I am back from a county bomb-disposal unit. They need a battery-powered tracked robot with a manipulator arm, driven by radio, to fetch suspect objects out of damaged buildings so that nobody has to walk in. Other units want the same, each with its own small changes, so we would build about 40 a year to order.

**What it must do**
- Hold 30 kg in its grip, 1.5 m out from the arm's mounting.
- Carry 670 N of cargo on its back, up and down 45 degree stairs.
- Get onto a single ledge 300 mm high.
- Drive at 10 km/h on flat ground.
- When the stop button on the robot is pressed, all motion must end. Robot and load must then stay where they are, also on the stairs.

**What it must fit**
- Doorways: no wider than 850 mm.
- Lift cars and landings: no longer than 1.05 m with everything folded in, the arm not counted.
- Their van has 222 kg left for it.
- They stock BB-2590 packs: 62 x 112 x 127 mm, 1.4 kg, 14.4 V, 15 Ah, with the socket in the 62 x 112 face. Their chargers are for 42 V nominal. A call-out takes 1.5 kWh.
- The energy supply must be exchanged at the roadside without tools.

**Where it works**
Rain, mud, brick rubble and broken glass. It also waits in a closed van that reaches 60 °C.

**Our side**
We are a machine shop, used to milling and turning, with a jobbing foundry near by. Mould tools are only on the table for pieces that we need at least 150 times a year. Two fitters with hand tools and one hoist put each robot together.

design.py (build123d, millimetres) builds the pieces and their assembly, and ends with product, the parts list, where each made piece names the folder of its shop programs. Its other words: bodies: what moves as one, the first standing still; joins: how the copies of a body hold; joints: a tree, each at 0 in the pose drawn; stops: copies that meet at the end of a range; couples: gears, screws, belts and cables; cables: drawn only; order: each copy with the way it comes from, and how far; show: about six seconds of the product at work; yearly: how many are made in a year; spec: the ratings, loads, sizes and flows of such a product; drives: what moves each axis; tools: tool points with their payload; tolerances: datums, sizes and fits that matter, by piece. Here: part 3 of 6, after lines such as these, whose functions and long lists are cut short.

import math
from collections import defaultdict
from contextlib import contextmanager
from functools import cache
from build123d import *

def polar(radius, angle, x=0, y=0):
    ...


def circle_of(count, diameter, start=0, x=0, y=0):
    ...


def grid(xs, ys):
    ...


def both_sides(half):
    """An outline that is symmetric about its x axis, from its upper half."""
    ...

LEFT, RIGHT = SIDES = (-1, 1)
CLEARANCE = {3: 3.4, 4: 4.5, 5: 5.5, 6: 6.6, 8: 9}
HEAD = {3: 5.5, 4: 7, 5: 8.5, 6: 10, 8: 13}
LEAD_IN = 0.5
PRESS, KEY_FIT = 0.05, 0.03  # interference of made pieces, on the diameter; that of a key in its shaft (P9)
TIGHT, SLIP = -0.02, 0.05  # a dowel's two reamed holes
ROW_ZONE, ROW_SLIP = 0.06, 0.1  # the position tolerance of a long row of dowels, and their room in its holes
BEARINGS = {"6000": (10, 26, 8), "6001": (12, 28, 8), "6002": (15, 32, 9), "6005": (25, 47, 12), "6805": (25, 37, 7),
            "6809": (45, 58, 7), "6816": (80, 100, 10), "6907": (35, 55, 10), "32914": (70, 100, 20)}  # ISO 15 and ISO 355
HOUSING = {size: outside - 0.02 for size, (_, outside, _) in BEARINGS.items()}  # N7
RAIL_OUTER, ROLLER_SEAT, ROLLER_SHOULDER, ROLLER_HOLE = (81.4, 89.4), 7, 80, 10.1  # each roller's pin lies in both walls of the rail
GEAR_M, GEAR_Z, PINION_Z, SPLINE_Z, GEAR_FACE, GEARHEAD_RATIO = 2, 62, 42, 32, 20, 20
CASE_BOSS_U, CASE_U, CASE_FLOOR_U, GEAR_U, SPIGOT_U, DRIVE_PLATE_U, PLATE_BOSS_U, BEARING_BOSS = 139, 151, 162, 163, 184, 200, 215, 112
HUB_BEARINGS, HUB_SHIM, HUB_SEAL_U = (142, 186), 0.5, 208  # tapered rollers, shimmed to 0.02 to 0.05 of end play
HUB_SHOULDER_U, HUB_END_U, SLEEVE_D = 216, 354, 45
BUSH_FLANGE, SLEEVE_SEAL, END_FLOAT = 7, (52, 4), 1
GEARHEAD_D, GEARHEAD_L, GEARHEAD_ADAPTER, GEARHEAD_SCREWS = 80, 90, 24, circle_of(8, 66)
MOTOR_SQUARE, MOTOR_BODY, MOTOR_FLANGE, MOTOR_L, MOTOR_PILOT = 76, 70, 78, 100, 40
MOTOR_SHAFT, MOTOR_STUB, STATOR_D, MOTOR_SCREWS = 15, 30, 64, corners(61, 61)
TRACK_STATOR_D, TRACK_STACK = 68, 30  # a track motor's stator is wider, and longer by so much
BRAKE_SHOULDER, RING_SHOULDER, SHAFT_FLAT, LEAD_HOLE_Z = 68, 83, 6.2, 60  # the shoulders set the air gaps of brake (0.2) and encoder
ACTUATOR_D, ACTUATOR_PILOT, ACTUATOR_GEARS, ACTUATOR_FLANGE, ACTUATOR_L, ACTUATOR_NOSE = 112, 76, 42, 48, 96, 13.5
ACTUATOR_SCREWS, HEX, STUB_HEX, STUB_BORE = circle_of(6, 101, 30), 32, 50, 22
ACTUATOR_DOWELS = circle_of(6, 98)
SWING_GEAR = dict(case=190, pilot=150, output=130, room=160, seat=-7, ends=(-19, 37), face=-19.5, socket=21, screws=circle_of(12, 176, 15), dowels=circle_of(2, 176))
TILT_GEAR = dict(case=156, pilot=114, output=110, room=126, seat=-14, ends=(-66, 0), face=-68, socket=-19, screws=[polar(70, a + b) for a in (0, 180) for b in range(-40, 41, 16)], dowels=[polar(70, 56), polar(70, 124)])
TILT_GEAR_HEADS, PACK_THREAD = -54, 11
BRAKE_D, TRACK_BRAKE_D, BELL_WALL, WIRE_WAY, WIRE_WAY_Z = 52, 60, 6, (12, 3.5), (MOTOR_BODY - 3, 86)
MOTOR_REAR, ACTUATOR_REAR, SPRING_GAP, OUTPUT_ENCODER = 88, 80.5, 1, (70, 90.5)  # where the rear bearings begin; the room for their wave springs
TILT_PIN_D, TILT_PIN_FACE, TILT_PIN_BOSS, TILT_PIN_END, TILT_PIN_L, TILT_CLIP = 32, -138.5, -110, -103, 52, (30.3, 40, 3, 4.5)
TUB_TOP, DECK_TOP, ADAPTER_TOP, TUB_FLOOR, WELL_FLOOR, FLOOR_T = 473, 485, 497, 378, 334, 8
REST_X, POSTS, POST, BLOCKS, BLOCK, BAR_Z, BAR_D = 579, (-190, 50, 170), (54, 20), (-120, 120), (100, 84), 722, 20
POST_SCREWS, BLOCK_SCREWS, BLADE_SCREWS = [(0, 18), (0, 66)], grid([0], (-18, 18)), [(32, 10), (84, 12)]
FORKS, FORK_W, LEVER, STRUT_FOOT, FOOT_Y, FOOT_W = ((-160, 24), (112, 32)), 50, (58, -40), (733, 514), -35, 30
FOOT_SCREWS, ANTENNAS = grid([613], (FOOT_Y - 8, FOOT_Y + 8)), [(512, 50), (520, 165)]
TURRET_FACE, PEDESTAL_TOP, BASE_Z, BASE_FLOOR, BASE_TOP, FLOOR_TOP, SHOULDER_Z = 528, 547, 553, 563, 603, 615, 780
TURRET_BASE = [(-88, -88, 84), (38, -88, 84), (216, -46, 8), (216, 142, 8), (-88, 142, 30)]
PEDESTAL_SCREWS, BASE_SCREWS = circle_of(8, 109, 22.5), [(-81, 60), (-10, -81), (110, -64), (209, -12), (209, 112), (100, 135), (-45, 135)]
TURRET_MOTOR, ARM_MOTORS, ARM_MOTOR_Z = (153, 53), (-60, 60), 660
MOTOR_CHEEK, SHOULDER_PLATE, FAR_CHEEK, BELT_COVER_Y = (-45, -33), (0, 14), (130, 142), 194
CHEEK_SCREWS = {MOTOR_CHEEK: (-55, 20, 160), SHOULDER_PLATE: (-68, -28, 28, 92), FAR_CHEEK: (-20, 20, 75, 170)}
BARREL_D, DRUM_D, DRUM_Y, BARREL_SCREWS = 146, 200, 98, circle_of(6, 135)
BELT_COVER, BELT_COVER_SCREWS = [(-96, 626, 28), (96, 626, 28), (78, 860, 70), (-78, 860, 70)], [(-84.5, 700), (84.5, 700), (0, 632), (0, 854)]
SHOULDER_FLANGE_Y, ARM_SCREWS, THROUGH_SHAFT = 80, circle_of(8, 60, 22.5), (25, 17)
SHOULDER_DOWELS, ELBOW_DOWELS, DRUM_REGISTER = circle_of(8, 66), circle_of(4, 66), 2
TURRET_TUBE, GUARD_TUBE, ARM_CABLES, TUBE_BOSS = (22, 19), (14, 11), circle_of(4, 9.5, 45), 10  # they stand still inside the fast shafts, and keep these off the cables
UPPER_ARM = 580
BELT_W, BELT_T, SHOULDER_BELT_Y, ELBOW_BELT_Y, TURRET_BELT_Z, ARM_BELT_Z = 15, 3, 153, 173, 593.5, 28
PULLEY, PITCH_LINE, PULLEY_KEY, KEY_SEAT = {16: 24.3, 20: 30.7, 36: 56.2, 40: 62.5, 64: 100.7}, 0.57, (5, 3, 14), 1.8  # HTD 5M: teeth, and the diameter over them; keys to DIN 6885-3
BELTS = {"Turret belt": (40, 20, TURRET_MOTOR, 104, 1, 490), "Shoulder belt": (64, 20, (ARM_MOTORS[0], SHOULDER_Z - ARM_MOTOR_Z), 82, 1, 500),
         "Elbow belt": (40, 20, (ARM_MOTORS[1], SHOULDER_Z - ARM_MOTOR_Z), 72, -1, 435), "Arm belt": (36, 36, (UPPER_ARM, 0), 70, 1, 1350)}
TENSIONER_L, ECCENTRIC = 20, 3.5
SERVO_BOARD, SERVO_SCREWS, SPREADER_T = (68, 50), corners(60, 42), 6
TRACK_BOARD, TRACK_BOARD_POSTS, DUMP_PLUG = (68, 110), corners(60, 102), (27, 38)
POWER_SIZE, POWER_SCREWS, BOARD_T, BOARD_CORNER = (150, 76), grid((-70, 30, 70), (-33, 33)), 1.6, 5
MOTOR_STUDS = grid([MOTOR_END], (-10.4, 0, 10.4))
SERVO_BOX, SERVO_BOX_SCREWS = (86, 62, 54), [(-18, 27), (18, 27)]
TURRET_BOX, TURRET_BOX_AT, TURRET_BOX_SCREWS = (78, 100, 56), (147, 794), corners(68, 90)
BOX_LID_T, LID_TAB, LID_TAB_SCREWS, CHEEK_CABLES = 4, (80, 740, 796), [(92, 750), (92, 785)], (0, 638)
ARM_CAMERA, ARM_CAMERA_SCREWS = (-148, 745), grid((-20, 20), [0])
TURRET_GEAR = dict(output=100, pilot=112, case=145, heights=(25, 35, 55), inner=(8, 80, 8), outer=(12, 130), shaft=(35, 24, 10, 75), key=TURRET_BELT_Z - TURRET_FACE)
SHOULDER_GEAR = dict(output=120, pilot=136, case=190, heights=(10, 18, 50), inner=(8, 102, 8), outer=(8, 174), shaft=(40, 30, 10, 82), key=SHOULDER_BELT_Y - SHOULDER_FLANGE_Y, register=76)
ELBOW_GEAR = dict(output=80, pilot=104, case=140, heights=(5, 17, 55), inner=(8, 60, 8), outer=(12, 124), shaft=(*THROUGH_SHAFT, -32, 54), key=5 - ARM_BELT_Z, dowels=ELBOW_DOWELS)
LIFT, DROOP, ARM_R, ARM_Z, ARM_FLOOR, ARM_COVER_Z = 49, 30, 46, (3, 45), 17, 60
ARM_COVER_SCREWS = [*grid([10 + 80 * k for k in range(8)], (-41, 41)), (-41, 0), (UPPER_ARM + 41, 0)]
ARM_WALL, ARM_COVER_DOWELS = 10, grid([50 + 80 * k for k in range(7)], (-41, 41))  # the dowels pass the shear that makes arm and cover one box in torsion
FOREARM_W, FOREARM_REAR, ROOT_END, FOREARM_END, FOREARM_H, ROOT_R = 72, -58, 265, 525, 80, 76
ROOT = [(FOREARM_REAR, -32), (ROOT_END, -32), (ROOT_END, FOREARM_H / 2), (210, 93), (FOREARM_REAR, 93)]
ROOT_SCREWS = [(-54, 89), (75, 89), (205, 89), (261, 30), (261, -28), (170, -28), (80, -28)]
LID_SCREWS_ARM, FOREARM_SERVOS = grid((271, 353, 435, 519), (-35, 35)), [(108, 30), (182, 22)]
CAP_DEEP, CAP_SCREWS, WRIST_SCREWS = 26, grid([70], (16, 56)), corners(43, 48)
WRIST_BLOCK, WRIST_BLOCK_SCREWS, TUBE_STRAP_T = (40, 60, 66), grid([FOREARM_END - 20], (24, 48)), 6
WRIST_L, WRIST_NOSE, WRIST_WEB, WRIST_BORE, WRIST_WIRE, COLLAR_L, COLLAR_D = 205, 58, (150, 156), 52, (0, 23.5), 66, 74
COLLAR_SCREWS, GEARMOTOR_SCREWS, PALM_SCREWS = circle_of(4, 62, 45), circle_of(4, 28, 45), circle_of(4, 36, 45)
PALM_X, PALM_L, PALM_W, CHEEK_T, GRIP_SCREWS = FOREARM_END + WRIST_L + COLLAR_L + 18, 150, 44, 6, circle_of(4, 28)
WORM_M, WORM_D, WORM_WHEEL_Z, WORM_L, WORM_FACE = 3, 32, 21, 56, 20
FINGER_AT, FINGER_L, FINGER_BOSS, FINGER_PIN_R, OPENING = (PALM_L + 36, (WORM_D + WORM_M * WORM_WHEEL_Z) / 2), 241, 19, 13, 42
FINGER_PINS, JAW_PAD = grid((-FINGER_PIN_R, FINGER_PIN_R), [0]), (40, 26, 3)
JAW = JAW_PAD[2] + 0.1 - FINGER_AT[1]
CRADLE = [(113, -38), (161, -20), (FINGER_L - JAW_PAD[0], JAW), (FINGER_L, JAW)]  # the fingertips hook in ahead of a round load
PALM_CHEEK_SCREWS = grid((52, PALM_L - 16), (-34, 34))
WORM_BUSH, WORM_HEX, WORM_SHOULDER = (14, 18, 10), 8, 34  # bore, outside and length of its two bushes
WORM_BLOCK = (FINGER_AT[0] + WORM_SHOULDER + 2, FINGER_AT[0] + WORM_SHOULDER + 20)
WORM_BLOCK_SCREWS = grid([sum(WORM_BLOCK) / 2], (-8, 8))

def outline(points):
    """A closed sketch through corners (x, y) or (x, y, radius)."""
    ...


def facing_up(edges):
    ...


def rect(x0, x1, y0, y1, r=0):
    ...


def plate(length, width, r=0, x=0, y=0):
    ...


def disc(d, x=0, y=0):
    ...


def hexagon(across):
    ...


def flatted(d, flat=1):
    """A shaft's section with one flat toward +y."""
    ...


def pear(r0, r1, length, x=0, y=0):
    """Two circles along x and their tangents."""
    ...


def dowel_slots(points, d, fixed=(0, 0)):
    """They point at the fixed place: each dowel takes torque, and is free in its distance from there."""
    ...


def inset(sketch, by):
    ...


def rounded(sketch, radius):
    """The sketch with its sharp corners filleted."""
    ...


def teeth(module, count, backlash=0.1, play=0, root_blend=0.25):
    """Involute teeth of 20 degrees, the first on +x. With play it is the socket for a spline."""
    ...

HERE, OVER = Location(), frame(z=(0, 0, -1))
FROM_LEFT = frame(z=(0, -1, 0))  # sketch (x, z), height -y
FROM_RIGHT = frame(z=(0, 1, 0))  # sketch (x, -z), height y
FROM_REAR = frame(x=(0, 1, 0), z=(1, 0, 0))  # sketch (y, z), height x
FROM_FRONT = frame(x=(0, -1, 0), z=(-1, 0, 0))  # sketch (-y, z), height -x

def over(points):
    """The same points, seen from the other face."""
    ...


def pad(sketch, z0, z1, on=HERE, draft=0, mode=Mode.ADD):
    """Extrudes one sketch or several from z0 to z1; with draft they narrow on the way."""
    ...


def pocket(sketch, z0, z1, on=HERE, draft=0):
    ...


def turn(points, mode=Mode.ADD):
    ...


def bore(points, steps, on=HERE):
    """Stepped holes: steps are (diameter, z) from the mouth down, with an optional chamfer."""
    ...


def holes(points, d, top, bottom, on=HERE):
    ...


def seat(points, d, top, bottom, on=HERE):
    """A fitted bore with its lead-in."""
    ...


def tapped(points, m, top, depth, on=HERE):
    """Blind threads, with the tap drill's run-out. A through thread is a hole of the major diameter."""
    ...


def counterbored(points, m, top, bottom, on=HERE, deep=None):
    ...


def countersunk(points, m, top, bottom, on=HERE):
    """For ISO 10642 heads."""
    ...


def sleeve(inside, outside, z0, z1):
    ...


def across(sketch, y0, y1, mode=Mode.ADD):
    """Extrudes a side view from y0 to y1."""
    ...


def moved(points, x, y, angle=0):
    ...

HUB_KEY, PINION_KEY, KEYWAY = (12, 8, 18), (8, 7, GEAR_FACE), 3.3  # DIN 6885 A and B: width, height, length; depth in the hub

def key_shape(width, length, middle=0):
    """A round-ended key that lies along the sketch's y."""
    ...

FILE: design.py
@cache
def make_rest_blade():
    with BuildPart() as part:
        pad(outline([(13, -6, 4), (100, 0, 6), (114, 10, 4), (110, 26, 4), (62, 34, 40), (15, 31, 4)]), 0, 6)
        holes(BLADE_SCREWS, CLEARANCE[5], 6, 0)
    return part.part


LEVER_END = (REST_X + LEVER[0], BAR_Z + LEVER[1])
STRUT_L = math.dist(LEVER_END, STRUT_FOOT)


@cache
def make_rest_lever():
    length = math.hypot(*LEVER)
    with BuildPart() as part:
        pad(pear(20, 10, length), 0, 12)
        seat([(0, 0)], BAR_D + 0.1, 12, 0)
        holes([(length, 0)], 6, 12, 0)
        holes([(0, 6)], 6, 21, 0, FROM_FRONT)
    return part.part


@cache
def make_rest_strut():
    with BuildPart() as part:
        pad(pear(9, 9, STRUT_L), 0, 6)
        holes([(0, 0), (STRUT_L, 0)], CLEARANCE[6], 6, 0)
    return part.part


@cache
def make_rest_foot():
    """Sketched as (x, z)."""
    x, z = STRUT_FOOT
    with BuildPart() as part:
        pad(outline([(603, TUB_TOP), (603, 448, 6), (654, 440, 10), (x + 20, z + 2, 5), (x + 6, z + 16, 5), (652, 464, 10), (634, TUB_TOP)]), -FOOT_W / 2, FOOT_W / 2)
        holes([STRUT_FOOT], 6, FOOT_W / 2, -FOOT_W / 2)
        tapped([(x, y - FOOT_Y) for x, y in FOOT_SCREWS], 6, TUB_TOP, 15, FROM_RIGHT)
    return part.part


# ---------------------------------------------------------------- turret
def tangents(wheels):
    """A line that runs anticlockwise round wheels (x, y, radius), and outside those of negative radius: where it meets each and where it leaves, as angles."""
    leave = [math.degrees(math.atan2(y1 - y0, x1 - x0) - math.acos((r0 - r1) / math.hypot(x1 - x0, y1 - y0))) for (x0, y0, r0), (x1, y1, r1) in zip(wheels, [*wheels[1:], wheels[0]])]
    return [(a, a + (b - a) % 360 if r > 0 else a - (a - b) % 360) for a, b, (_, _, r) in zip([leave[-1], *leave], leave, wheels)]


def loop_round(wheels):
    arcs = [[polar(r, angle, x, y) for angle in (a, (a + b) / 2, b)] for (x, y, r), (a, b) in zip(wheels, tangents(wheels))]
    return facing_up([edge for arc, following in zip(arcs, [*arcs[1:], arcs[0]]) for edge in (Edge.make_three_point_arc(*arc), Edge.make_line(arc[2], following[0]))])


def belt_line(belt, aside, out):
    """A line that far out from the belt's inside, with the tensioner's roller on its back."""
    first, second, apart, along, way, _ = BELTS[belt]
    wheels = [(0, 0, PULLEY[first] / 2 + out), (math.hypot(*apart), 0, PULLEY[second] / 2 + out)]
    wheels.insert(2 if way > 0 else 1, (along, way * aside, out - BELT_T - PULLEY[16] / 2))
    return loop_round(wheels)


@cache
def tensioner_aside(belt):
    """Where the roller takes up all the belt's slack."""
    aside = 30
    while belt_line(belt, aside, PITCH_LINE).outer_wire().length < BELTS[belt][-1]:
        aside -= 0.5
    return aside


def tensioner_place(belt):
    """On the roller's axis, with its eccentric at mid travel; seen as the belt is, from its first pulley."""
    _, _, (x, y), along, way, _ = BELTS[belt]
    return Rot(0, 0, math.degrees(math.atan2(y, x))) * Location((along, way * tensioner_aside(belt), 0), 90)


def tensioner_screw(belt):
    return [tuple((tensioner_place(belt) * Pos(0, ECCENTRIC)).position)[:2]]


def gear_screws(gear, which):
    count, diameter = gear[which][:2]
    return circle_of(count, diameter, 180 / count)


@cache
def make_pedestal():
    with BuildPart() as part:
        turn([(96, ADAPTER_TOP, LEAD_IN), (140, ADAPTER_TOP), (140, ADAPTER_TOP + 3), (122, ADAPTER_TOP + 12), (122, PEDESTAL_TOP, 1), (TURRET_GEAR["output"] + 0.1, PEDESTAL_TOP, LEAD_IN),
              (TURRET_GEAR["output"] + 0.1, TURRET_FACE), (36, TURRET_FACE, 1), (36, TURRET_FACE - 12, 1), (96, TURRET_FACE - 12)])
        holes(gear_screws(TURRET_GEAR, "inner"), CLEARANCE[8], TURRET_FACE, TURRET_FACE - 12)
        tapped(over(PEDESTAL_SCREWS), 6, -ADAPTER_TOP, 15, OVER)
    return part.part


def belt_ports():
    """Under the tensioner and the small pulley, to guide the belt onto them"""
    return [*tensioner_screw("Turret belt"), TURRET_MOTOR]


@cache
def make_turret_base():
    with BuildPart() as part:
        pad(outline(TURRET_BASE), BASE_Z, BASE_TOP)
        pocket(outline([(-75, -75, 73), (35, -75, 73), (202, -35, 11), (202, 128, 11), (-75, 128, 17)]), BASE_TOP, BASE_FLOOR)
        seat([(0, 0)], TURRET_GEAR["pilot"], BASE_FLOOR, BASE_Z)
        holes(gear_screws(TURRET_GEAR, "outer"), 6, BASE_FLOOR, BASE_Z)
        counterbored(over(BASE_SCREWS), 6, -BASE_Z, -BASE_TOP, OVER, deep=10)
        holes(belt_ports(), 36, BASE_FLOOR, BASE_Z)
    return part.part


def cheek_screws():
    return [(x, sum(ys) / 2) for ys, xs in CHEEK_SCREWS.items() for x in xs]


@cache
def make_turret_floor():
    with BuildPart() as part:
        pad(outline(TURRET_BASE), BASE_TOP, FLOOR_TOP)
        seat([(0, 0)], TURRET_TUBE[0], FLOOR_TOP, BASE_TOP)
        seat([TURRET_MOTOR], MOTOR_PILOT, FLOOR_TOP, BASE_TOP)
        holes(moved(MOTOR_SCREWS, *TURRET_MOTOR) + tensioner_screw("Turret belt"), 5, FLOOR_TOP, BASE_TOP)
        holes(BASE_SCREWS, 6, FLOOR_TOP, BASE_TOP)
        countersunk(over(cheek_screws()), 6, -BASE_TOP, -FLOOR_TOP, OVER)
    return part.part


def cheek(points, ys):
    """An upright plate, sketched as (x, z) with its thickness toward -y, and the threads in its foot."""
    pad(outline(points), -ys[1], -ys[0])
    tapped([(x, -sum(ys) / 2) for x in CHEEK_SCREWS[ys]], 6, -FLOOR_TOP, 15, FROM_LEFT)


def arm_motor_spots():
    return [(x, ARM_MOTOR_Z) for x in ARM_MOTORS]


def servo_box_screws():
    return [(math.copysign(abs(x) + MOTOR_SQUARE / 2 + out, x), ARM_MOTOR_Z + up) for x in ARM_MOTORS for up, out in SERVO_BOX_SCREWS]

@cache
def make_motor_cheek():
    front, back = -MOTOR_CHEEK[0], -MOTOR_CHEEK[1]
    with BuildPart() as part:
        cheek([(-100, FLOOR_TOP), (214, FLOOR_TOP), (214, 626, 4), (166, 742, 6), (118, 742, 6), (118, 704, 9), (-150, 704, 6), (-150, 628, 6)], MOTOR_CHEEK)
        seat(arm_motor_spots(), MOTOR_PILOT, front, back)
        holes([p for at in arm_motor_spots() for p in moved(MOTOR_SCREWS, *at)], 5, front, back)
        holes(servo_box_screws(), CLEARANCE[4], front, back)
        holes([CHEEK_CABLES], 24, front, back)
    return part.part


@cache
def make_shoulder_plate():
    front, back = -SHOULDER_PLATE[0], -SHOULDER_PLATE[1]
    with BuildPart() as part:
        cheek([(-88, FLOOR_TOP), (-14, FLOOR_TOP), (-14, 660, 12), (14, 660, 12), (14, FLOOR_TOP), (108, FLOOR_TOP), (108, 860, 84), (-70, 860, 70), (-186, 790, 50), (-186, 692, 8), (-88, 692, 9)], SHOULDER_PLATE)
        seat([(0, SHOULDER_Z)], HOUSING["6816"], back, back + 10)
        holes([(0, SHOULDER_Z)], 92, front, back)
        pocket(disc(BARREL_D + 0.05, 0, SHOULDER_Z) - disc(120, 0, SHOULDER_Z), back, back + DRUM_REGISTER)
        holes(arm_motor_spots(), 34, front, back)
        countersunk(moved(BARREL_SCREWS, 0, SHOULDER_Z), 6, front, back)
        countersunk(moved(ARM_CAMERA_SCREWS, *ARM_CAMERA), 4, front, back)
        pocket(rect(LID_TAB[0] - 0.5, 130, LID_TAB[1] - 0.5, LID_TAB[2] + 0.5, 4.5), front, front - BOX_LID_T)
        holes(LID_TAB_SCREWS, 4, front, back)
    return part.part


@cache
def make_far_cheek():
    front, back, r = -FAR_CHEEK[0], -FAR_CHEEK[1], DRUM_D / 2
    with BuildPart() as part:
        cheek([(-r, FLOOR_TOP), (200, FLOOR_TOP), (200, 630, 4), (156, 704, 6), (r, 704, 9), (r, SHOULDER_Z + r, r), (-r, SHOULDER_Z + r, r)], FAR_CHEEK)
        holes([(0, SHOULDER_Z)], 60, front, back)
        seat(arm_motor_spots(), HOUSING["6002"], back, back + 9)
        holes(arm_motor_spots(), 24, front, back)
        counterbored(over(moved(gear_screws(SHOULDER_GEAR, "outer"), 0, SHOULDER_Z)), 6, -back, -front, OVER)
        holes(BELT_COVER_SCREWS + moved(over(tensioner_screw("Shoulder belt") + tensioner_screw("Elbow belt")), 0, SHOULDER_Z), 5, front, back)
    return part.part


@cache
def make_belt_cover():
    front, back = -FAR_CHEEK[1], -BELT_COVER_Y
    with BuildPart() as part:
        pad(outline(BELT_COVER), back, front)
        pocket(inset(outline(BELT_COVER), 11), front, back + 6)
        pad(disc(48, 0, SHOULDER_Z), back + 6, back + 10)
        pad(disc(44, 0, SHOULDER_Z), back, back - TUBE_BOSS)
        seat([(0, SHOULDER_Z)], HOUSING["6805"], back + 10, back + 3)
        holes([(0, SHOULDER_Z)], 31, back + 3, back + 1.5)
        holes([(0, SHOULDER_Z)], GUARD_TUBE[0], back + 1.5, back - TUBE_BOSS)
        holes(BELT_COVER_SCREWS, CLEARANCE[5], front, back)
    return part.part


@cache
def make_shoulder_drum():
    front, back, case, pilot = SHOULDER_PLATE[1] - DRUM_REGISTER, FAR_CHEEK[0], SHOULDER_GEAR["case"] + 0.4, SHOULDER_GEAR["pilot"]
    with BuildPart() as part:
        turn([(124, front), (BARREL_D, front, LEAD_IN), (BARREL_D, DRUM_Y - 22), (BARREL_D + 12, DRUM_Y - 16), (DRUM_D, DRUM_Y - 16, 2), (DRUM_D, back, LEAD_IN), (case, back, LEAD_IN),
              (case, DRUM_Y), (pilot, DRUM_Y, LEAD_IN), (pilot, DRUM_Y - 9), (124, DRUM_Y - 9)])
        holes(gear_screws(SHOULDER_GEAR, "outer"), 6, DRUM_Y, DRUM_Y - 16)
        tapped(BARREL_SCREWS, 6, -front, 16, OVER)
    return part.part


@cache
def make_shoulder_shaft():
    end, flange, spigot = -ARM_Z[0] - 2, SHOULDER_FLANGE_Y, SHOULDER_GEAR["register"] - 0.02
    with BuildPart() as part:
        turn([(42, end), (80, end, LEAD_IN), (80, SHOULDER_PLATE[1]), (85, SHOULDER_PLATE[1]), (85, flange - 12), (120, flange - 12, LEAD_IN), (120, flange, LEAD_IN), (spigot, flange), (spigot, flange + 3, LEAD_IN), (66, flange + 3),
              (66, 24), (42, 24)])
        holes(gear_screws(SHOULDER_GEAR, "inner"), CLEARANCE[8], flange, flange - 12)
        tapped(ARM_SCREWS, 8, -end, 20, OVER)
        holes(SHOULDER_DOWELS, 6 + TIGHT, end, end + 12)
    return part.part


DRIVE_SHAFT = (MOTOR_CHEEK[0] + MOTOR_STUB + 1, ELBOW_BELT_Y + 9)
ELBOW_SHAFT = (-ARM_BELT_Z - 9, BELT_COVER_Y - 3)


@cache
def make_drive_shaft():
    with BuildPart() as part:
        pad(disc(MOTOR_SHAFT), *DRIVE_SHAFT)
        for z0, z1 in ((DRIVE_SHAFT[0], DRIVE_SHAFT[0] + 16), (FAR_CHEEK[1] + 1, DRIVE_SHAFT[1])):
            pocket(rect(-10, 10, MOTOR_SHAFT / 2 - 1, 10), z0, z1)
    return part.part


def key_seat(shaft, z):
    """For a pulley's key, on the shaft's +x side."""
    width, _, length = PULLEY_KEY
    pocket(key_shape(width - KEY_FIT, length, z), shaft / 2 + 1, shaft / 2 - KEY_SEAT, FROM_REAR)


@cache
def make_elbow_shaft():
    """It takes the elbow's drive through the shoulder"""
    with BuildPart() as part:
        sleeve(THROUGH_SHAFT[1], THROUGH_SHAFT[0], *ELBOW_SHAFT)
        for z in (-ARM_BELT_Z, ELBOW_BELT_Y):
            key_seat(THROUGH_SHAFT[0], z)
    return part.part


def tube(size, z0, z1):
    """Ground, to be pressed into a reamed hole."""
    outside, inside = size
    with BuildPart() as part:
        sleeve(inside, outside + PRESS, z0, z1)
    return part.part


@cache
def make_turret_tube():
    return tube(TURRET_TUBE, TURRET_FACE - 6, FLOOR_TOP)


@cache
def make_shoulder_tube():
    return tube(GUARD_TUBE, ELBOW_SHAFT[0] - 1, BELT_COVER_Y + TUBE_BOSS)


@cache
def make_elbow_tube():
    return tube(GUARD_TUBE, ELBOW_GEAR["shaft"][2] - 1, ELBOW_GEAR["heights"][2] + TUBE_STRAP_T)


STRAP_ANGLE, STRAP_HOLES = 105, grid((-ELBOW_GEAR["outer"][1] / 2, ELBOW_GEAR["outer"][1] / 2), [0])


@cache
def make_tube_strap():
    """It lies across the back of the elbow's reducer, under two of its screws"""
    with BuildPart() as part:
        pad(outline(both_sides([(-70, 8, 6), (0, 16, 40), (70, 8, 6)])), 0, TUBE_STRAP_T)
        holes(STRAP_HOLES, CLEARANCE[6], TUBE_STRAP_T, 0)
        holes([(0, 0)], GUARD_TUBE[0], TUBE_STRAP_T, 0)
    return part.part


def under_board(x=0):
    """Room for the leads of a servo board, which rests on its four corners."""
    return rounded(plate(48, 54, 0, x) + plate(70, 34, 0, x), 4.5)


@cache
def make_servo_box():
    """Its open side lies against a motor."""
    length, high, deep = SERVO_BOX
    with BuildPart() as part:
        pad(rect(0, length, -high / 2, high / 2, 2), 0, deep)
        pocket(rect(8, length - 8, -27, 27, 5), 0, deep - 14)
        pocket(under_board(length / 2), deep - 14, deep - 11)
        tapped(over(moved(SERVO_SCREWS, length / 2, 0)), 3, 14 - deep, 8, OVER)
        holes(SERVO_BOX_SCREWS, 4, 0, -8, FROM_FRONT)
        holes([(0, 22)], 16, length, length - 8, FROM_REAR)
    return part.part


@cache
def make_turret_box():
    width, high, deep = TURRET_BOX
    with BuildPart() as part:
        pad(plate(width, high, 3), 0, deep)
        pocket(plate(width - 16, high - 16, 8), 0, deep - 14)
        pocket(Rot(0, 0, 90) * under_board(), deep - 14, deep - 11)
        tapped(moved(SERVO_SCREWS, 0, 0, 90), 3, 14 - deep, 8, OVER)
        tapped(TURRET_BOX_SCREWS, 4, 0, 10, OVER)
        holes([(-22, 22)], 16, width / 2, width / 2 - 8, FROM_REAR)
        holes([(0, -22)], 13, high / 2, high / 2 - 8, FROM_RIGHT)  # the motor's leads
    return part.part


@cache
def make_turret_box_lid():
    """Sketched as (x, z). Its tab hangs the box on the shoulder plate."""
    (width, high, _), (x, z), (tab, low, top) = TURRET_BOX, TURRET_BOX_AT, LID_TAB
    with BuildPart() as part:
        pad(outline([(tab, low, 4), (x + width / 2, low, 3), (x + width / 2, z + high / 2, 3), (x - width / 2, z + high / 2, 3), (x - width / 2, top, 2), (tab, top, 4)]), -BOX_LID_T, 0)
        countersunk(moved(TURRET_BOX_SCREWS, x, z) + LID_TAB_SCREWS, 4, 0, -BOX_LID_T)
    return part.part


# ---------------------------------------------------------------- arm
@cache
def make_upper_arm():
    (back, front), ends = ARM_Z, [(0, 0), (UPPER_ARM, 0)]
    with BuildPart() as part:
        pad(pear(ARM_R, ARM_R, UPPER_ARM), back, front)
        pocket(rounded(rect(0, UPPER_ARM, ARM_WALL - ARM_R, ARM_R - ARM_WALL) + [disc(2 * ARM_R - 16, *at) for at in ends], 10), front, ARM_FLOOR)
        pocket(rect(90, UPPER_ARM - 70, ARM_WALL - ARM_R, ARM_R - ARM_WALL, 12), ARM_FLOOR, back + 7)
        holes(ARM_COVER_DOWELS, 6 + TIGHT, front, front - 10)
        seat(ends, 80.05, back, back + 2)
        seat(ends[:1], HOUSING["6805"], ARM_FLOOR, ARM_FLOOR - 7)
        holes(ends, 31, ARM_FLOOR, back)
        holes(tensioner_screw("Arm belt"), 5, ARM_FLOOR, back)
        counterbored([p for at in ends for p in moved(ARM_SCREWS, *at)], 8, ARM_FLOOR, back, deep=6.5)
        pocket(dowel_slots(SHOULDER_DOWELS, 6), ARM_FLOOR, back)
        holes(moved(ELBOW_DOWELS, *ends[1]), 6 + TIGHT, ARM_FLOOR, back)
        tapped(ARM_COVER_SCREWS, 3, front, 8)
    return part.part


@cache
def make_arm_cover():
    with BuildPart() as part:
        pad(pear(ARM_R, ARM_R, UPPER_ARM), ARM_Z[1], ARM_COVER_Z)
        chamfer(part.faces().sort_by(Axis.Z)[-1].edges(), 1.5)
        pocket(pear(ARM_R - ARM_WALL, ARM_R - ARM_WALL, UPPER_ARM), ARM_Z[1], ARM_COVER_Z - 3)
        holes(ARM_COVER_DOWELS, 6 + ROW_SLIP, ARM_Z[1], ARM_Z[1] + 9)
        counterbored(ARM_COVER_SCREWS, 3, ARM_COVER_Z, ARM_Z[1], deep=5)
    return part.part


def wrist_block_faces():
    return (FROM_LEFT, WRIST_BLOCK_SCREWS), (FROM_RIGHT, over(WRIST_BLOCK_SCREWS))


@cache
def make_wrist_block():
    """The wrist is screwed to it on the bench, and it then slides into the forearm's open end"""
    length, high, wide = WRIST_BLOCK
    with BuildPart() as part:
        pad(rect(FOREARM_END - length, FOREARM_END, 0.05 - high / 2, high / 2 - 0.05, 1), 0, wide)
        holes(moved(WRIST_SCREWS, 0, FOREARM_W / 2), CLEARANCE[6], FOREARM_END, FOREARM_END - length, FROM_REAR)
        holes([(0, FOREARM_W / 2)], 30, FOREARM_END, FOREARM_END - length, FROM_REAR)  # the gripper's cable spreads here, to pass the wrist's motor
        for on, spots in wrist_block_faces():
            tapped(spots, 6, high / 2, 12, on)
    return part.part


@cache
def make_forearm():
    """The root is hollowed from the far side, for the elbow's reducer; the tube from the near side."""
    half = FOREARM_H / 2
    with BuildPart() as part:
        side = [(FOREARM_REAR, -32), (ROOT_END - 24, -32, 30), (ROOT_END, -half, 10), (FOREARM_END, -half), (FOREARM_END, half), (*ROOT[2], 20), (*ROOT[3], 12), (*ROOT[4], 3)]
        body = (outline(side) + disc(2 * ROOT_R)).faces()[0]
        pad(body.fillet_2d(11, [v for v in body.vertices() if abs(Vector(v).length - ROOT_R) < 1e-3 and v.X < ROOT_R - 1e-3]), 0, FOREARM_W)
        pocket(rounded(inset(outline(ROOT), 8) + disc(2 * ROOT_R - 11), 11), FOREARM_W, 12)
        pocket(pear(9, 9, 36, ROOT_END - 16), FOREARM_W, FOREARM_W - 24)  # the cable's way into the tube
        pocket(rect(ROOT_END + 12, FOREARM_END + 20, -WRIST_BLOCK[1] / 2, WRIST_BLOCK[1] / 2, 11), 0, WRIST_BLOCK[2])
        seat([(0, 0)], ELBOW_GEAR["pilot"], 12, 0)
        holes(gear_screws(ELBOW_GEAR, "outer"), 6, 12, 0)
        tapped([p for at in FOREARM_SERVOS for p in moved(SERVO_SCREWS, *at)], 3, 12, 8)
        tapped(ROOT_SCREWS, 3, FOREARM_W, 8)
        tapped(over(LID_SCREWS_ARM), 3, 0, 8, OVER)
        for on, spots in wrist_block_faces():
            countersunk(spots, 6, half, WRIST_BLOCK[1] / 2, on)
        holes([(-y, z) for y, z in CAP_SCREWS], 4, -FOREARM_REAR, -FOREARM_REAR - 10, FROM_FRONT)
    return part.part


@cache
def make_root_lid():
    with BuildPart() as part:
        pad(rounded(outline([ROOT[0], (ROOT_END + 34, -32), (ROOT_END + 34, FOREARM_H / 2 - 2), *ROOT[2:]]) + disc(2 * ROOT_R), 4), FOREARM_W, FOREARM_W + 2)
        holes(ROOT_SCREWS, CLEARANCE[3], FOREARM_W + 2, FOREARM_W)
    return part.part


@cache
def make_forearm_lid():
    with BuildPart() as part:
        pad(rect(ROOT_END, FOREARM_END, -FOREARM_H / 2, FOREARM_H / 2, 3), 0, 6)
        countersunk(LID_SCREWS_ARM, 3, 6, 0)
    return part.part


@cache
def make_elbow_cap():
    (x, _), (_, top) = ROOT[0], ROOT[-1]
    with BuildPart() as part:
        pad(rect(x - CAP_DEEP, x, -24, top - 5), 2, FOREARM_W - 2)
        fillet(part.faces().sort_by(Axis.X)[0].edges() + part.edges().filter_by(Axis.X), 5)
        pocket(rect(x - CAP_DEEP + 3, x, -20, 60), 6, FOREARM_W - 6)
        pocket(disc(2 * ROOT_R + 2), 0, FOREARM_W)
        pocket(rect(x - 4, x, 30, 54), 0, FOREARM_W)
        counterbored([(-y, z) for y, z in CAP_SCREWS], 4, CAP_DEEP - x, -x, FROM_FRONT, deep=CAP_DEEP - 12)
    return part.part


@cache
def wrist_blank():
    web_back, web_front = WRIST_WEB
    with BuildPart() as part:
        turn([(WRIST_BORE, 0, LEAD_IN), (104, 0), (COLLAR_D, WRIST_L), (WRIST_BORE, WRIST_L, LEAD_IN), (WRIST_BORE, web_front), (20, web_front), (20, web_back), (WRIST_BORE, web_back)])
    return part.part


@cache
def make_wrist_housing():
    with BuildPart() as part:
        add(wrist_blank())
        for on, width in ((FROM_LEFT, FOREARM_H), (FROM_REAR, FOREARM_W)):
            pocket([outline([(s * width / 2, 0), (s * 60, 0), (s * 60, WRIST_L), (s * WRIST_NOSE / 2, WRIST_L)]) for s in SIDES], -60, 60, on)
        holes(GEARMOTOR_SCREWS, CLEARANCE[3], WRIST_WEB[1], WRIST_WEB[0])
        holes([WRIST_WIRE], 4.5, WRIST_WEB[1], WRIST_WEB[0])  # the gripper's cable
        tapped(COLLAR_SCREWS, 5, WRIST_L, 13)
        tapped(WRIST_SCREWS, 6, 0, 17, OVER)
    return part.part


@cache
def make_wrist_collar():
    fit = HOUSING["6005"]
    with BuildPart() as part:
        turn([(fit, 0, LEAD_IN), (COLLAR_D, 0, 1), (COLLAR_D, COLLAR_L, 1), (fit, COLLAR_L, LEAD_IN), (fit, COLLAR_L - 12), (41, COLLAR_L - 12), (41, 12), (fit, 12)])
        counterbored(COLLAR_SCREWS, 5, COLLAR_L, 0)
    return part.part


SPINDLE_TAIL, SPINDLE_END, SPINDLE_LEAD = WRIST_WEB[1] + 5 - WRIST_L, COLLAR_L + 18, -7


@cache
def spindle_blank():
    with BuildPart() as part:
        turn([(9.8, SPINDLE_TAIL), (25, SPINDLE_TAIL, 1), (25, -1.3), (23.9, -1.3), (23.9, 0), (25, 0), (25, COLLAR_L), (31, COLLAR_L), (31, COLLAR_L + 2), (48, COLLAR_L + 2, 1), (48, SPINDLE_END, 1), (9.8, SPINDLE_END)])
    return part.part


@cache
def make_wrist_spindle():
    with BuildPart() as part:
        add(spindle_blank())
        pocket(hexagon(10.1), SPINDLE_TAIL, SPINDLE_TAIL + 14)
        holes([(0, SPINDLE_LEAD)], 6, 13, 0, FROM_REAR)  # from the slip ring
        holes(PALM_SCREWS, 6, SPINDLE_END, COLLAR_L + 2)
    return part.part


@cache
def make_palm():
    with BuildPart() as part:
        pad(outline(both_sides([(0, 30, 4), (30, 46, 10), (PALM_L, 46, 4)])), -PALM_W / 2, PALM_W / 2)
        pocket(rect(10, PALM_L - 10, -25, 25, 6.2), -PALM_W / 2, PALM_W / 2)
        holes(PALM_CHEEK_SCREWS, 5, PALM_W / 2, -PALM_W / 2)
        holes(PALM_SCREWS, CLEARANCE[6], 0, -10, FROM_FRONT)
        holes([(0, 0)], 9.8, 0, -10, FROM_FRONT)
        holes([(0, 0)], WORM_BUSH[1], PALM_L, PALM_L - 10, FROM_REAR)
        holes(GRIP_SCREWS, CLEARANCE[3], PALM_L, PALM_L - 10, FROM_REAR)
        holes(PALM_SCREWS, 7, PALM_L, PALM_L - 10, FROM_REAR)  # for the driver
    return part.part


def stop_slot():
    """A finger's rear pin runs in it, and meets its end when the finger is wide open"""
    with BuildSketch() as slot:
        SlotArc(Edge.make_three_point_arc(*[polar(FINGER_PIN_R, 180 + a, *FINGER_AT) for a in (-4, OPENING / 2, OPENING - 0.8)]), 6.4)
    return facing_up(slot.edges())


@cache
def make_palm_cheek():
    (x, y), r = FINGER_AT, FINGER_BOSS + 1
    with BuildPart() as part:
        pad(outline(both_sides([(36, 44, 6), (x - 64, 44, 20), (x - r, y + r, 16), (x + r, y + r, 19), (x + r, 15, 5), (WORM_BLOCK[1], 15, 6)])), 0, CHEEK_T)
        pocket([stop_slot(), facing_up(stop_slot().mirror(Plane.XZ).edges())], 0, CHEEK_T)
        holes(WORM_BLOCK_SCREWS, CLEARANCE[4], CHEEK_T, 0)
        holes(PALM_CHEEK_SCREWS, CLEARANCE[5], CHEEK_T, 0)
        holes([(x, y), (x, -y)], 10 + TIGHT, CHEEK_T, 0)
    return part.part


@cache
def make_worm_block():
    """It carries the worm's front end, and passes its thrust to the cheeks"""
    with BuildPart() as part:
        pad(rect(*WORM_BLOCK, -15, 15, 2), -PALM_W / 2, PALM_W / 2)
        holes([(0, 0)], WORM_BUSH[1], WORM_BLOCK[1], WORM_BLOCK[0], FROM_REAR)
        for on in (HERE, OVER):
            tapped(WORM_BLOCK_SCREWS, 4, PALM_W / 2, 8, on)
    return part.part


@cache
def make_finger():
    half, r, (heel, notch, hook, tip) = PALM_W / 2 - 0.2, FINGER_BOSS, CRADLE
    with BuildPart() as part:
        pad(outline([(-r, -r, r - 0.5), (66, -r, 20), (*heel, 6), (*notch, 6), hook, tip, (FINGER_L, JAW + 10, 5), (180, 4, 100), (80, r + 1, 100), (-r, r, r - 0.5)]), -half, half)
        for way in SIDES:
            pocket(rect(54, FINGER_L + 1, -50, 40), way * half, way * JAW_PAD[1] / 2)
        pocket(pear(WORM_FACE / 2 + 0.1, WORM_FACE / 2 + 0.1, 65, -30), -40, 40, FROM_LEFT)
        holes([(0, 0)], 10 + SLIP, half, -half)
        holes(FINGER_PINS, 6 + TIGHT, half, -half)
    return part.part


@cache
def make_jaw_pad():
    with BuildPart() as part:
        pad(plate(*JAW_PAD[:2], 2), 0, JAW_PAD[2])
    return part.part


WORM_LEAD, WORM_END = math.pi * WORM_M, WORM_SHOULDER + WORM_BUSH[2] - 0.5
WORM_HELIX = math.degrees(math.atan(WORM_M / WORM_D))


@cache
def worm_blank():
    """Both ends are bevelled at 45 degrees to below the root, so that the thread runs out blunt"""
    with BuildPart() as part:
        journal, shoulder, tip, neck = WORM_BUSH[0] - 0.06, WORM_SHOULDER - 0.1, WORM_D + 2 * WORM_M, 22
        half = [(tip, WORM_L / 2 - (tip - neck) / 2), (neck, WORM_L / 2), (neck, shoulder), (journal, shoulder), (journal, WORM_END, LEAD_IN), (WORM_HEX - 0.2, WORM_END)]
        turn([*[(d, -z, *edge) for d, z, *edge in reversed(half)], *half])
    return part.part


@cache
def make_worm():
    root, top, flank = WORM_D / 2 - 1.25 * WORM_M, WORM_D / 2 + WORM_M + 0.5, math.tan(math.radians(20))
    wide = lambda r: WORM_LEAD / 4 + 0.15 + (r - WORM_D / 2) * flank
    groove = Face(Wire.make_polygon([(r, 0, way * wide(r)) for r, way in ((root, -1), (top, -1), (top, 1), (root, 1))]))
    one_turn = Solid.sweep(groove, Wire([Edge.make_helix(WORM_LEAD, WORM_LEAD, WORM_D / 2)]), is_frenet=True)
    with BuildPart() as part:
        add(worm_blank())
        pocket(hexagon(WORM_HEX + 0.1), -WORM_END, 14.5 - WORM_END)
        for k in range(-4, 4):
            add(Pos(0, 0, k * WORM_LEAD) * one_turn, mode=Mode.SUBTRACT)
    return part.part


@cache
def worm_wheel_blank():
    with BuildPart() as part:
        sleeve(10 + SLIP, WORM_M * (WORM_WHEEL_Z + 2), -WORM_FACE / 2, WORM_FACE / 2)
        holes(FINGER_PINS, 6.01, WORM_FACE / 2, -WORM_FACE / 2)
    return part.part


def worm_wheel_relief():
    """The half that never meets the worm is cut back, so that no teeth stand out of the finger."""
    half = outline([(-55, 0), (0, 0), polar(55, -180 / WORM_WHEEL_Z), (55, 55), (-55, 55)])
    return rounded(half - disc(2 * FINGER_BOSS - 0.4), 4.5)


@cache
def make_worm_wheel():
    """A helical wheel, with its throat left out"""
    twist = math.degrees(WORM_FACE * math.tan(math.radians(WORM_HELIX)) / (WORM_M * WORM_WHEEL_Z / 2))
    start = Location((0, 0, -WORM_FACE / 2), -twist / 2) * teeth(WORM_M, WORM_WHEEL_Z, 0.2, root_blend=0.32)
    with BuildPart() as part:
        add(Solid.extrude_linear_with_rotation(start, (0, 0, 0), (0, 0, WORM_FACE), twist))
        pocket(worm_wheel_relief(), -WORM_FACE / 2, WORM_FACE / 2)
        holes([(0, 0)], 10 + SLIP, WORM_FACE / 2, -WORM_FACE / 2)
        holes(FINGER_PINS, 6.01, WORM_FACE / 2, -WORM_FACE / 2)
    return part.part


# ---------------------------------------------------------------- boards
def bare_board(size, screws):
    with BuildPart() as part:
        pad(plate(*size, BOARD_CORNER), 0, BOARD_T)
        holes(screws, 3.2, BOARD_T, 0)
    return part.part


@cache
def make_servo_board():
    return bare_board(SERVO_BOARD, SERVO_SCREWS + MOTOR_STUDS)


@cache
def make_track_board():
    return bare_board(TRACK_BOARD, SERVO_SCREWS + TRACK_BOARD_POSTS + MOTOR_STUDS)


@cache
def make_power_board():
    return bare_board(POWER_SIZE, POWER_SCREWS)


@cache
def make_heat_spreader():
    with BuildPart() as part:
        pad(plate(*SERVO_BOARD, 4), 0, 3)
        pad([disc(7, *p) for p in SERVO_SCREWS], 3, SPREADER_T)
        holes(SERVO_SCREWS, CLEARANCE[3], SPREADER_T, 0)
    return part.part


# ---------------------------------------------------------------- bought parts
HEX_KEY = {3: 2.5, 4: 3, 5: 4, 6: 5, 8: 6}
GLUE, AIR = 0.06, 0.2  # on the diameter: the line of retaining compound, and the gap inside a unit


@cache
def make_cap_screw(m, length):
    with BuildPart() as part:
        turn([(0, -length), (m, -length), (m, 0), (HEAD[m], 0), (HEAD[m], m), (0, m)])
        pocket(hexagon(HEX_KEY[m]), m, 0.45 * m)
    return part.part


@cache
def make_countersunk_screw(m, length):
    with BuildPart() as part:
        turn([(0, -length), (m, -length), (m, -0.62 * m), (2.24 * m, 0), (0, 0)])
        pocket(hexagon(0.62 * m), 0, -0.44 * m)
    return part.part


@cache
def make_button_screw(m, length):
    with BuildPart() as part:
        turn([(0, -length), (m, -length), (m, 0), (1.9 * m, 0), (1.9 * m, 0.55 * m, 0.3 * m), (0, 0.55 * m)])
        pocket(hexagon(0.66 * m), 0.55 * m, 0.2 * m)
    return part.part


@cache
def make_set_screw(m, length):
    with BuildPart() as part:
        turn([(0, -length), (m, -length, 0.6), (m, 0), (0, 0)])
        pocket(hexagon(m / 2), 0, -m / 2)
    return part.part


@cache
def make_shoulder_screw():
    with BuildPart() as part:
        turn([(0, -ROLLER_SHOULDER - 13), (8, -ROLLER_SHOULDER - 13), (8, -ROLLER_SHOULDER), (10, -ROLLER_SHOULDER), (10, 0), (16, 0), (16, 7), (0, 7)])
        pocket(hexagon(5), 7, 3)
    return part.part


@cache
def make_dowel(d, length):
    with BuildPart() as part:
        turn([(0, 0), (d, 0, d / 10), (d, length, d / 10), (0, length)])
    return part.part


@cache
def make_key(width, height, length, round_ends=True):
    with BuildPart() as part:
        pad(key_shape(width, length) if round_ends else plate(width, length), 0, height)
    return part.part


# Bore, hole in the wall, length. A bore of 6 seals on its cable, and so do the four of the turret's grommet.
GROMMETS = {"11x6": (6, 11, 6), "13x8": (6, 13, 8), "19x12": (0, 19, 12), "24x12": (19, 24, 12), "26x28": (22, 26, 28), "26x52": (22, 26, TILT_PIN_L), "36x10": (0, 36, 10)}


@cache
def make_grommet(size):
    """It is 3% larger than its hole."""
    inside, hole, length = GROMMETS[size]
    tight = round(1.03 * hole, 1)
    with BuildPart() as part:
        turn([(inside, -length), (tight, -length, 1), (tight, 0), (hole + 5, 0), (hole + 5, 2, 1), (inside, 2)])
        if hole == TURRET_TUBE[1]:
            holes(ARM_CABLES, 6, 2, -length)
    return part.part


@cache
def make_ring(inside, outside, z0, z1, flat=0):
    """Stators, rotors, brakes, encoders, seals and spacers. With a flat it is keyed to its shaft."""
    with BuildPart() as part:
        pad(disc(outside) - (flatted(inside, flat) if flat else disc(inside)), z0, z1)
    return part.part


def race(size):
    inside, outside, _ = BEARINGS[size]
    return inside + 0.32 * (outside - inside)


def make_inner_ring(size):
    return make_ring(BEARINGS[size][0], race(size), 0, BEARINGS[size][2])


def make_outer_ring(size):
    return make_ring(race(size) + 0.6, BEARINGS[size][1], 0, BEARINGS[size][2])


# Inside, outside and the two faces of each ring, in its module's frame
MOTOR_STATOR, MOTOR_ROTOR = (37, STATOR_D - GLUE, 14, 58), (18 + GLUE, 36, 18, 52)
TRACK_STATOR, TRACK_ROTOR = (39, TRACK_STATOR_D - GLUE, 14, 58 + TRACK_STACK), (18 + GLUE, 38, 18, 52 + TRACK_STACK)
MOTOR_BRAKE, TRACK_BRAKE = [(24 + AIR, d - GLUE, MOTOR_BODY - 3, 82) for d in (BRAKE_D, TRACK_BRAKE_D)]
BRAKE_HUB = (16 + GLUE, 24, BRAKE_SHOULDER, 80, 8 - SHAFT_FLAT)
MOTOR_ENCODER, MOTOR_CODE_RING = (23 + AIR, 40 - GLUE, 82.5, 87), (14 + GLUE, 23, RING_SHOULDER, 86.5, 7 - SHAFT_FLAT)
ACTUATOR_STATOR, ACTUATOR_ROTOR = (63, 82 - GLUE, 44, 66), (48 + GLUE, 62, 48, 65)
ACTUATOR_BRAKE, ACTUATOR_BRAKE_HUB = (56 + AIR, 78 - GLUE, 66, 80), (47 + GLUE, 56, 68, 78)
HUB_SEAL, FLIPPER_SEAL = (69.8, 85, HUB_SEAL_U, PLATE_BOSS_U), (SLEEVE_D - 0.2, SLEEVE_SEAL[0] + 0.2, BUSH_FLANGE - SLEEVE_SEAL[1], BUSH_FLANGE)
SHIM_RING = (88, 99.8, HUB_BEARINGS[1] + BEARINGS["32914"][2], HUB_BEARINGS[1] + BEARINGS["32914"][2] + HUB_SHIM)
ROLLER_RING = (BEARINGS["6000"][0], race("6000"), 0, BEARINGS["6000"][2] + 0.3)  # it stands proud, and keeps the roller off the rail
SLIP_RING = (165, 189)  # it ends short of the spindle's cross hole
SLIP_STATOR, SLIP_ROTOR, CIRCLIP = (34 + AIR, WRIST_BORE - GLUE, *SLIP_RING), (25 + GLUE, 34, *SLIP_RING), (23.9, 31, -1.2, 0)
SPACER = (3.2, 6, 0, SPREADER_T)
GEARHEAD_SHAFT, GEARHEAD_STAGES = CASE_U - GEAR_U - GEAR_FACE, (18, 58)  # the output bearings lie ahead of the two stages, and the motor's clamp behind them


@cache
def make_wave_spring(size):
    """It is 2.5 high when free, and is drawn a little higher than its gap."""
    outside, thick = BEARINGS[size][1] - 0.4, 0.3
    wave = [(outside * k / 16, SPRING_GAP / 2 + (SPRING_GAP + 0.2 - thick) / 2 * math.cos(math.radians(45 * k))) for k in range(-9, 10)]
    top, bottom = [[(x, z + way * thick / 2) for x, z in wave] for way in (1, -1)]
    with BuildPart() as part:
        pad(disc(outside) - disc(outside - 6), -1, SPRING_GAP + 1)
        across(facing_up([Edge.make_spline(top), Edge.make_line(top[-1], bottom[-1]), Edge.make_spline(bottom), Edge.make_line(bottom[0], top[0])]), -outside, outside, Mode.INTERSECT)
    return part.part


@cache
def make_output_encoder():
    d, back = OUTPUT_ENCODER
    with BuildPart() as part:
        turn([(56 + AIR, back), (d - GLUE, back), (d - GLUE, ACTUATOR_L), (50, ACTUATOR_L), (50, ACTUATOR_L - 0.8), (56 + AIR, ACTUATOR_L - 0.8)])
    return part.part


def hex_socket(z0, z1, size=HEX):
    """With a lead-in at each end."""
    pocket(hexagon(size + 0.1), z0, z1)
    for mouth, way in ((z0, 1), (z1, -1)):
        bore([(0, 0)], [(size + 6, mouth), (size, mouth + 1.5 * way)])


@cache
def make_output_encoder_ring():
    ends = OUTPUT_ENCODER[1] + 0.1, ACTUATOR_L - 0.9
    with BuildPart() as part:
        pad(disc(56), *ends)
        hex_socket(*ends)
    return part.part

@cache
def make_gearhead_case():
    with BuildPart() as part:
        pad(disc(GEARHEAD_D), 0, GEARHEAD_L - GEARHEAD_ADAPTER)
        pad(plate(MOTOR_SQUARE, MOTOR_SQUARE, 10), GEARHEAD_L - GEARHEAD_ADAPTER, GEARHEAD_L)
        pad(disc(49.96), -10, 0)
        bore([(0, 0)], [(MOTOR_PILOT, GEARHEAD_L), (MOTOR_PILOT, GEARHEAD_L - 3.5), (30 + AIR, GEARHEAD_L - 3.5), (30 + AIR, GEARHEAD_STAGES[1] + 0.1), (68, GEARHEAD_STAGES[1] + 0.1), (68, GEARHEAD_STAGES[0] - 0.1),
                        (42, GEARHEAD_STAGES[0] - 0.1), (42, -4.1), (30 + AIR, -4.1), (30 + AIR, -10)])
        holes(GEARHEAD_SCREWS, 5, 0, 12)
        holes(MOTOR_SCREWS, 5, GEARHEAD_L, GEARHEAD_L - 15)
    return part.part


@cache
def make_gearhead_output():
    width, _, length = PINION_KEY
    with BuildPart() as part:
        turn([(0, GEARHEAD_SHAFT), (25, GEARHEAD_SHAFT, LEAD_IN), (25, CASE_U - GEAR_U), (30, CASE_U - GEAR_U), (30, -4), (42 - AIR, -4), (42 - AIR, GEARHEAD_STAGES[0]),
              (68 - AIR, GEARHEAD_STAGES[0]), (68 - AIR, GEARHEAD_STAGES[1]), (0, GEARHEAD_STAGES[1])])
        pocket(plate(width - KEY_FIT, length, 0, 0, GEARHEAD_SHAFT + GEAR_FACE / 2), 13, 12.5 - 4, FROM_REAR)
        holes([(0, 0)], 8, GEARHEAD_SHAFT, GEARHEAD_SHAFT + 16)
    return part.part


GEARHEAD_SUN = (MOTOR_SHAFT + GLUE, 30, GEARHEAD_STAGES[1] + 0.5, GEARHEAD_L - 4, 1)


# The half section of a gear case's back, which takes the motor pack and its front bearing
GEAR_BACK = [(ACTUATOR_D, ACTUATOR_GEARS), (88, ACTUATOR_GEARS), (88, ACTUATOR_GEARS - 2.2), (81, ACTUATOR_GEARS - 2.2), (81, ACTUATOR_GEARS), (HOUSING["6809"], ACTUATOR_GEARS), (HOUSING["6809"], 35),
             (53, 35), (53, 34.1), (60 + AIR, 34.1)]


@cache
def make_actuator_gear_case():
    with BuildPart() as part:
        turn([(56 + AIR, -6), (ACTUATOR_PILOT - 0.05, -6, LEAD_IN), (ACTUATOR_PILOT - 0.05, 0), (ACTUATOR_D, 0), *GEAR_BACK, (60 + AIR, 24.1), (84 + AIR, 24.1), (84 + AIR, 1.9), (56 + AIR, 1.9)])
        holes(ACTUATOR_SCREWS, CLEARANCE[6], ACTUATOR_GEARS, 0)
        pocket(dowel_slots(ACTUATOR_DOWELS, 8), 0, 13)
    return part.part


def with_air(points, gaps):
    """The room in a case for an output of that half section; gaps says which way each face stands off."""
    return [(d + AIR, z + 0.1 * way) for (d, z), way in zip(points, gaps)][::-1]


def output_section(gear):
    """From the flange to the last stage, and on to the first."""
    flange, room = gear["output"], gear["room"]
    return [(flange, -5), (room, -5), (room, 30), (60, 30)] if gear is SWING_GEAR else [(flange, -53), (room, -53), (room, -17), (92, -17), (92, 24), (60, 24)]


@cache
def make_swing_gear_case():
    case, pilot, flange, seat_z, (front, back) = (SWING_GEAR[size] for size in ("case", "pilot", "output", "seat", "ends"))
    with BuildPart() as part:
        turn([(flange + AIR, front), (pilot - 0.05, front, LEAD_IN), (pilot - 0.05, seat_z), (case, seat_z), (case, back), (ACTUATOR_D, back), *GEAR_BACK, *with_air(output_section(SWING_GEAR), (-1, -1, 1, 1))])
        holes(SWING_GEAR["screws"], CLEARANCE[8], back, seat_z)
        pocket(dowel_slots(SWING_GEAR["dowels"], 8), seat_z, seat_z + 13)
        holes(ACTUATOR_SCREWS, 6, ACTUATOR_GEARS, ACTUATOR_GEARS - PACK_THREAD)
    return part.part


@cache
def make_tilt_gear_case():
    """Its last stage stands outside the tub; the first stages and the clutch lie inside."""
    case, pilot, flange, seat_z, (front, back) = (TILT_GEAR[size] for size in ("case", "pilot", "output", "seat", "ends"))
    with BuildPart() as part:
        turn([(flange + AIR, front), (case, front, LEAD_IN), (case, seat_z), (pilot - 0.05, seat_z), (pilot - 0.05, back), (ACTUATOR_D, back + 2), *GEAR_BACK, *with_air(output_section(TILT_GEAR), (-1, -1, 1, 1, 1, 1))])
        counterbored(over(TILT_GEAR["screws"]), 8, -front, -seat_z, OVER, deep=TILT_GEAR_HEADS - front)
        pocket(dowel_slots(TILT_GEAR["dowels"], 8), seat_z, seat_z - 11)
        holes(ACTUATOR_SCREWS, 6, ACTUATOR_GEARS, ACTUATOR_GEARS - PACK_THREAD)
    return part.part


def make_gear_output(gear):
    *section, (_, back) = output_section(gear)
    with BuildPart() as part:
        turn([(HEX + 8, gear["face"]), (gear["output"], gear["face"], LEAD_IN), *section, (HEX + 8, back)])
        hex_socket(gear["face"], gear["socket"], STUB_HEX)
        holes([(0, 0)], ACTUATOR_SUN[1] + AIR, ACTUATOR_GEARS, ACTUATOR_SUN[2] - 0.1)
    return part.part


@cache
def make_actuator_output():
    with BuildPart() as part:
        turn([(0, -ACTUATOR_NOSE), (56, -ACTUATOR_NOSE), (56, 2), (84, 2), (84, 24), (0, 24)])
        hex_socket(-ACTUATOR_NOSE, 24)
    return part.part


ACTUATOR_SUN = (45 + GLUE, 60, 24.1, 34)


def gear_sizes(gear):
    return gear["output"], gear["pilot"], gear["case"], gear["heights"], gear["shaft"]


def make_reducer_case(gear):
    output, pilot, case, (neck, flange, back), (shaft, *_) = gear_sizes(gear)
    with BuildPart() as part:
        turn([(output + AIR, neck), (pilot - 0.05, neck, LEAD_IN), (pilot - 0.05, flange), (case, flange), (case, back), (shaft + AIR, back), (shaft + AIR, back - 6), (output + 6 + AIR, back - 6),
              (output + 6 + AIR, flange + 1.9), (output + AIR, flange + 1.9)])
        holes(gear_screws(gear, "outer"), CLEARANCE[6], back, flange)
    return part.part


def make_reducer_output(gear):
    output, _, _, (_, flange, back), (shaft, *_) = gear_sizes(gear)
    with BuildPart() as part:
        turn([(shaft + AIR, 0), (output, 0, LEAD_IN), (output, flange + 2), (output + 6, flange + 2), (output + 6, back - 6.1), (shaft + 10 + AIR, back - 6.1), (shaft + 10 + AIR, back - 12.1), (shaft + AIR, back - 12.1)])
        holes(gear_screws(gear, "inner"), gear["inner"][2], 0, 18)
        if "register" in gear:
            seat([(0, 0)], gear["register"], 0, 4)
        if "dowels" in gear:
            pocket(dowel_slots(gear["dowels"], 6), 0, 13)
    return part.part


def make_reducer_input(gear):
    (outside, inside, z0, z1), back = gear["shaft"], gear["heights"][2]
    with BuildPart() as part:
        turn([(inside, z0), (outside, z0), (outside, back - 12), (outside + 10, back - 12), (outside + 10, back - 6.2), (outside, back - 6.2), (outside, z1), (inside, z1)])
        key_seat(outside, gear["key"])
    return part.part


@cache
def make_pulley(count, shaft, open_end=False):
    """Flanged, with its teeth left out"""
    d, edge, (width, height, _) = PULLEY[count], BELT_W / 2 + 0.3, PULLEY_KEY
    lower = [(d, -9, 1.2)] if open_end else [(d + 7, -9), (d + 7, -edge), (d, -edge)]
    with BuildPart() as part:
        turn([(0, -9), *lower, (d, edge), (d + 7, edge), (d + 7, 9), (0, 9)])
        pocket(flatted(shaft + GLUE) if shaft == MOTOR_SHAFT else disc(shaft + GLUE) + rect(0, shaft / 2 + height - KEY_SEAT + 0.2, -width / 2, width / 2), -9, 9)
        holes([(0, 0)], 5, d / 2 + 1, 0, FROM_RIGHT)
    return part.part


def make_belt(name):
    """Its teeth are left out"""
    line = lambda out: belt_line(name, tensioner_aside(name), out)
    with BuildPart() as part:
        pad(line(BELT_T) - line(0), -BELT_W / 2, BELT_W / 2)
    return part.part


@cache
def make_tensioner_stud():
    """Turned about its screw, it takes up 2.5 mm of belt, or gives as much."""
    with BuildPart() as part:
        turn([(0, 0), (19, 0), (19, 1.4), (16, 1.4), (16, TENSIONER_L - 0.9), (19, TENSIONER_L - 0.9), (19, TENSIONER_L), (0, TENSIONER_L)])
        holes([(0, ECCENTRIC)], 5.2, TENSIONER_L, 0)
    return part.part


@cache
def make_gap_pad(length, width, x):
    """Under the bridge of a servo or track board."""
    with BuildPart() as part:
        pad(plate(length, width, 2, x), -3, 0)
    return part.part


@cache
def make_worm_bush():
    inside, outside, length = WORM_BUSH
    with BuildPart() as part:
        turn([(inside, 2 - length), (outside + 0.04, 2 - length, LEAD_IN), (outside + 0.04, 0), (22, 0), (22, 2), (inside, 2)])
    return part.part


TENSIONER_ROLLER, TENSIONER_SPACER = (16 + AIR, PULLEY[16], 1.5, TENSIONER_L - 1), (5.2, 16, 0, ELBOW_BELT_Y - SHOULDER_BELT_Y)
COUPLING = (MOTOR_SHAFT, 30, -15.5, 15.5, 1)
WRIST_MOTOR, GRIP_MOTOR = (42, 138, 19.9), (42, 105, WORM_BUSH[1] - 0.1)  # diameter, length, pilot; the wrist's has a brake at its rear


def gearmotor_case(d, length, pilot):
    with BuildPart() as part:
        turn([(0, -length), (d, -length, 1), (d, 0), (pilot, 0), (pilot, 2), (12 + AIR, 2), (12 + AIR, -6), (16 + AIR, -6), (16 + AIR, -12), (0, -12)])
        holes(GEARMOTOR_SCREWS, 3, 0, -8)
    return part.part


def gearmotor_output(section, neck, length):
    with BuildPart() as part:
        turn([(0, -11.9), (16, -11.9), (16, -6.1), (12, -6.1), (12, neck), (0, neck)])
        pad(section, neck, length)
    return part.part


def make_wrist_gearmotor():
    return gearmotor_case(*WRIST_MOTOR)


def make_wrist_gearmotor_output():
    return gearmotor_output(hexagon(10), 11, WRIST_L + SPINDLE_TAIL + 13 - WRIST_WEB[0])


def make_gripper_gearmotor():
    return gearmotor_case(*GRIP_MOTOR)


def make_gripper_gearmotor_output():
    return gearmotor_output(hexagon(WORM_HEX), 2, 16)
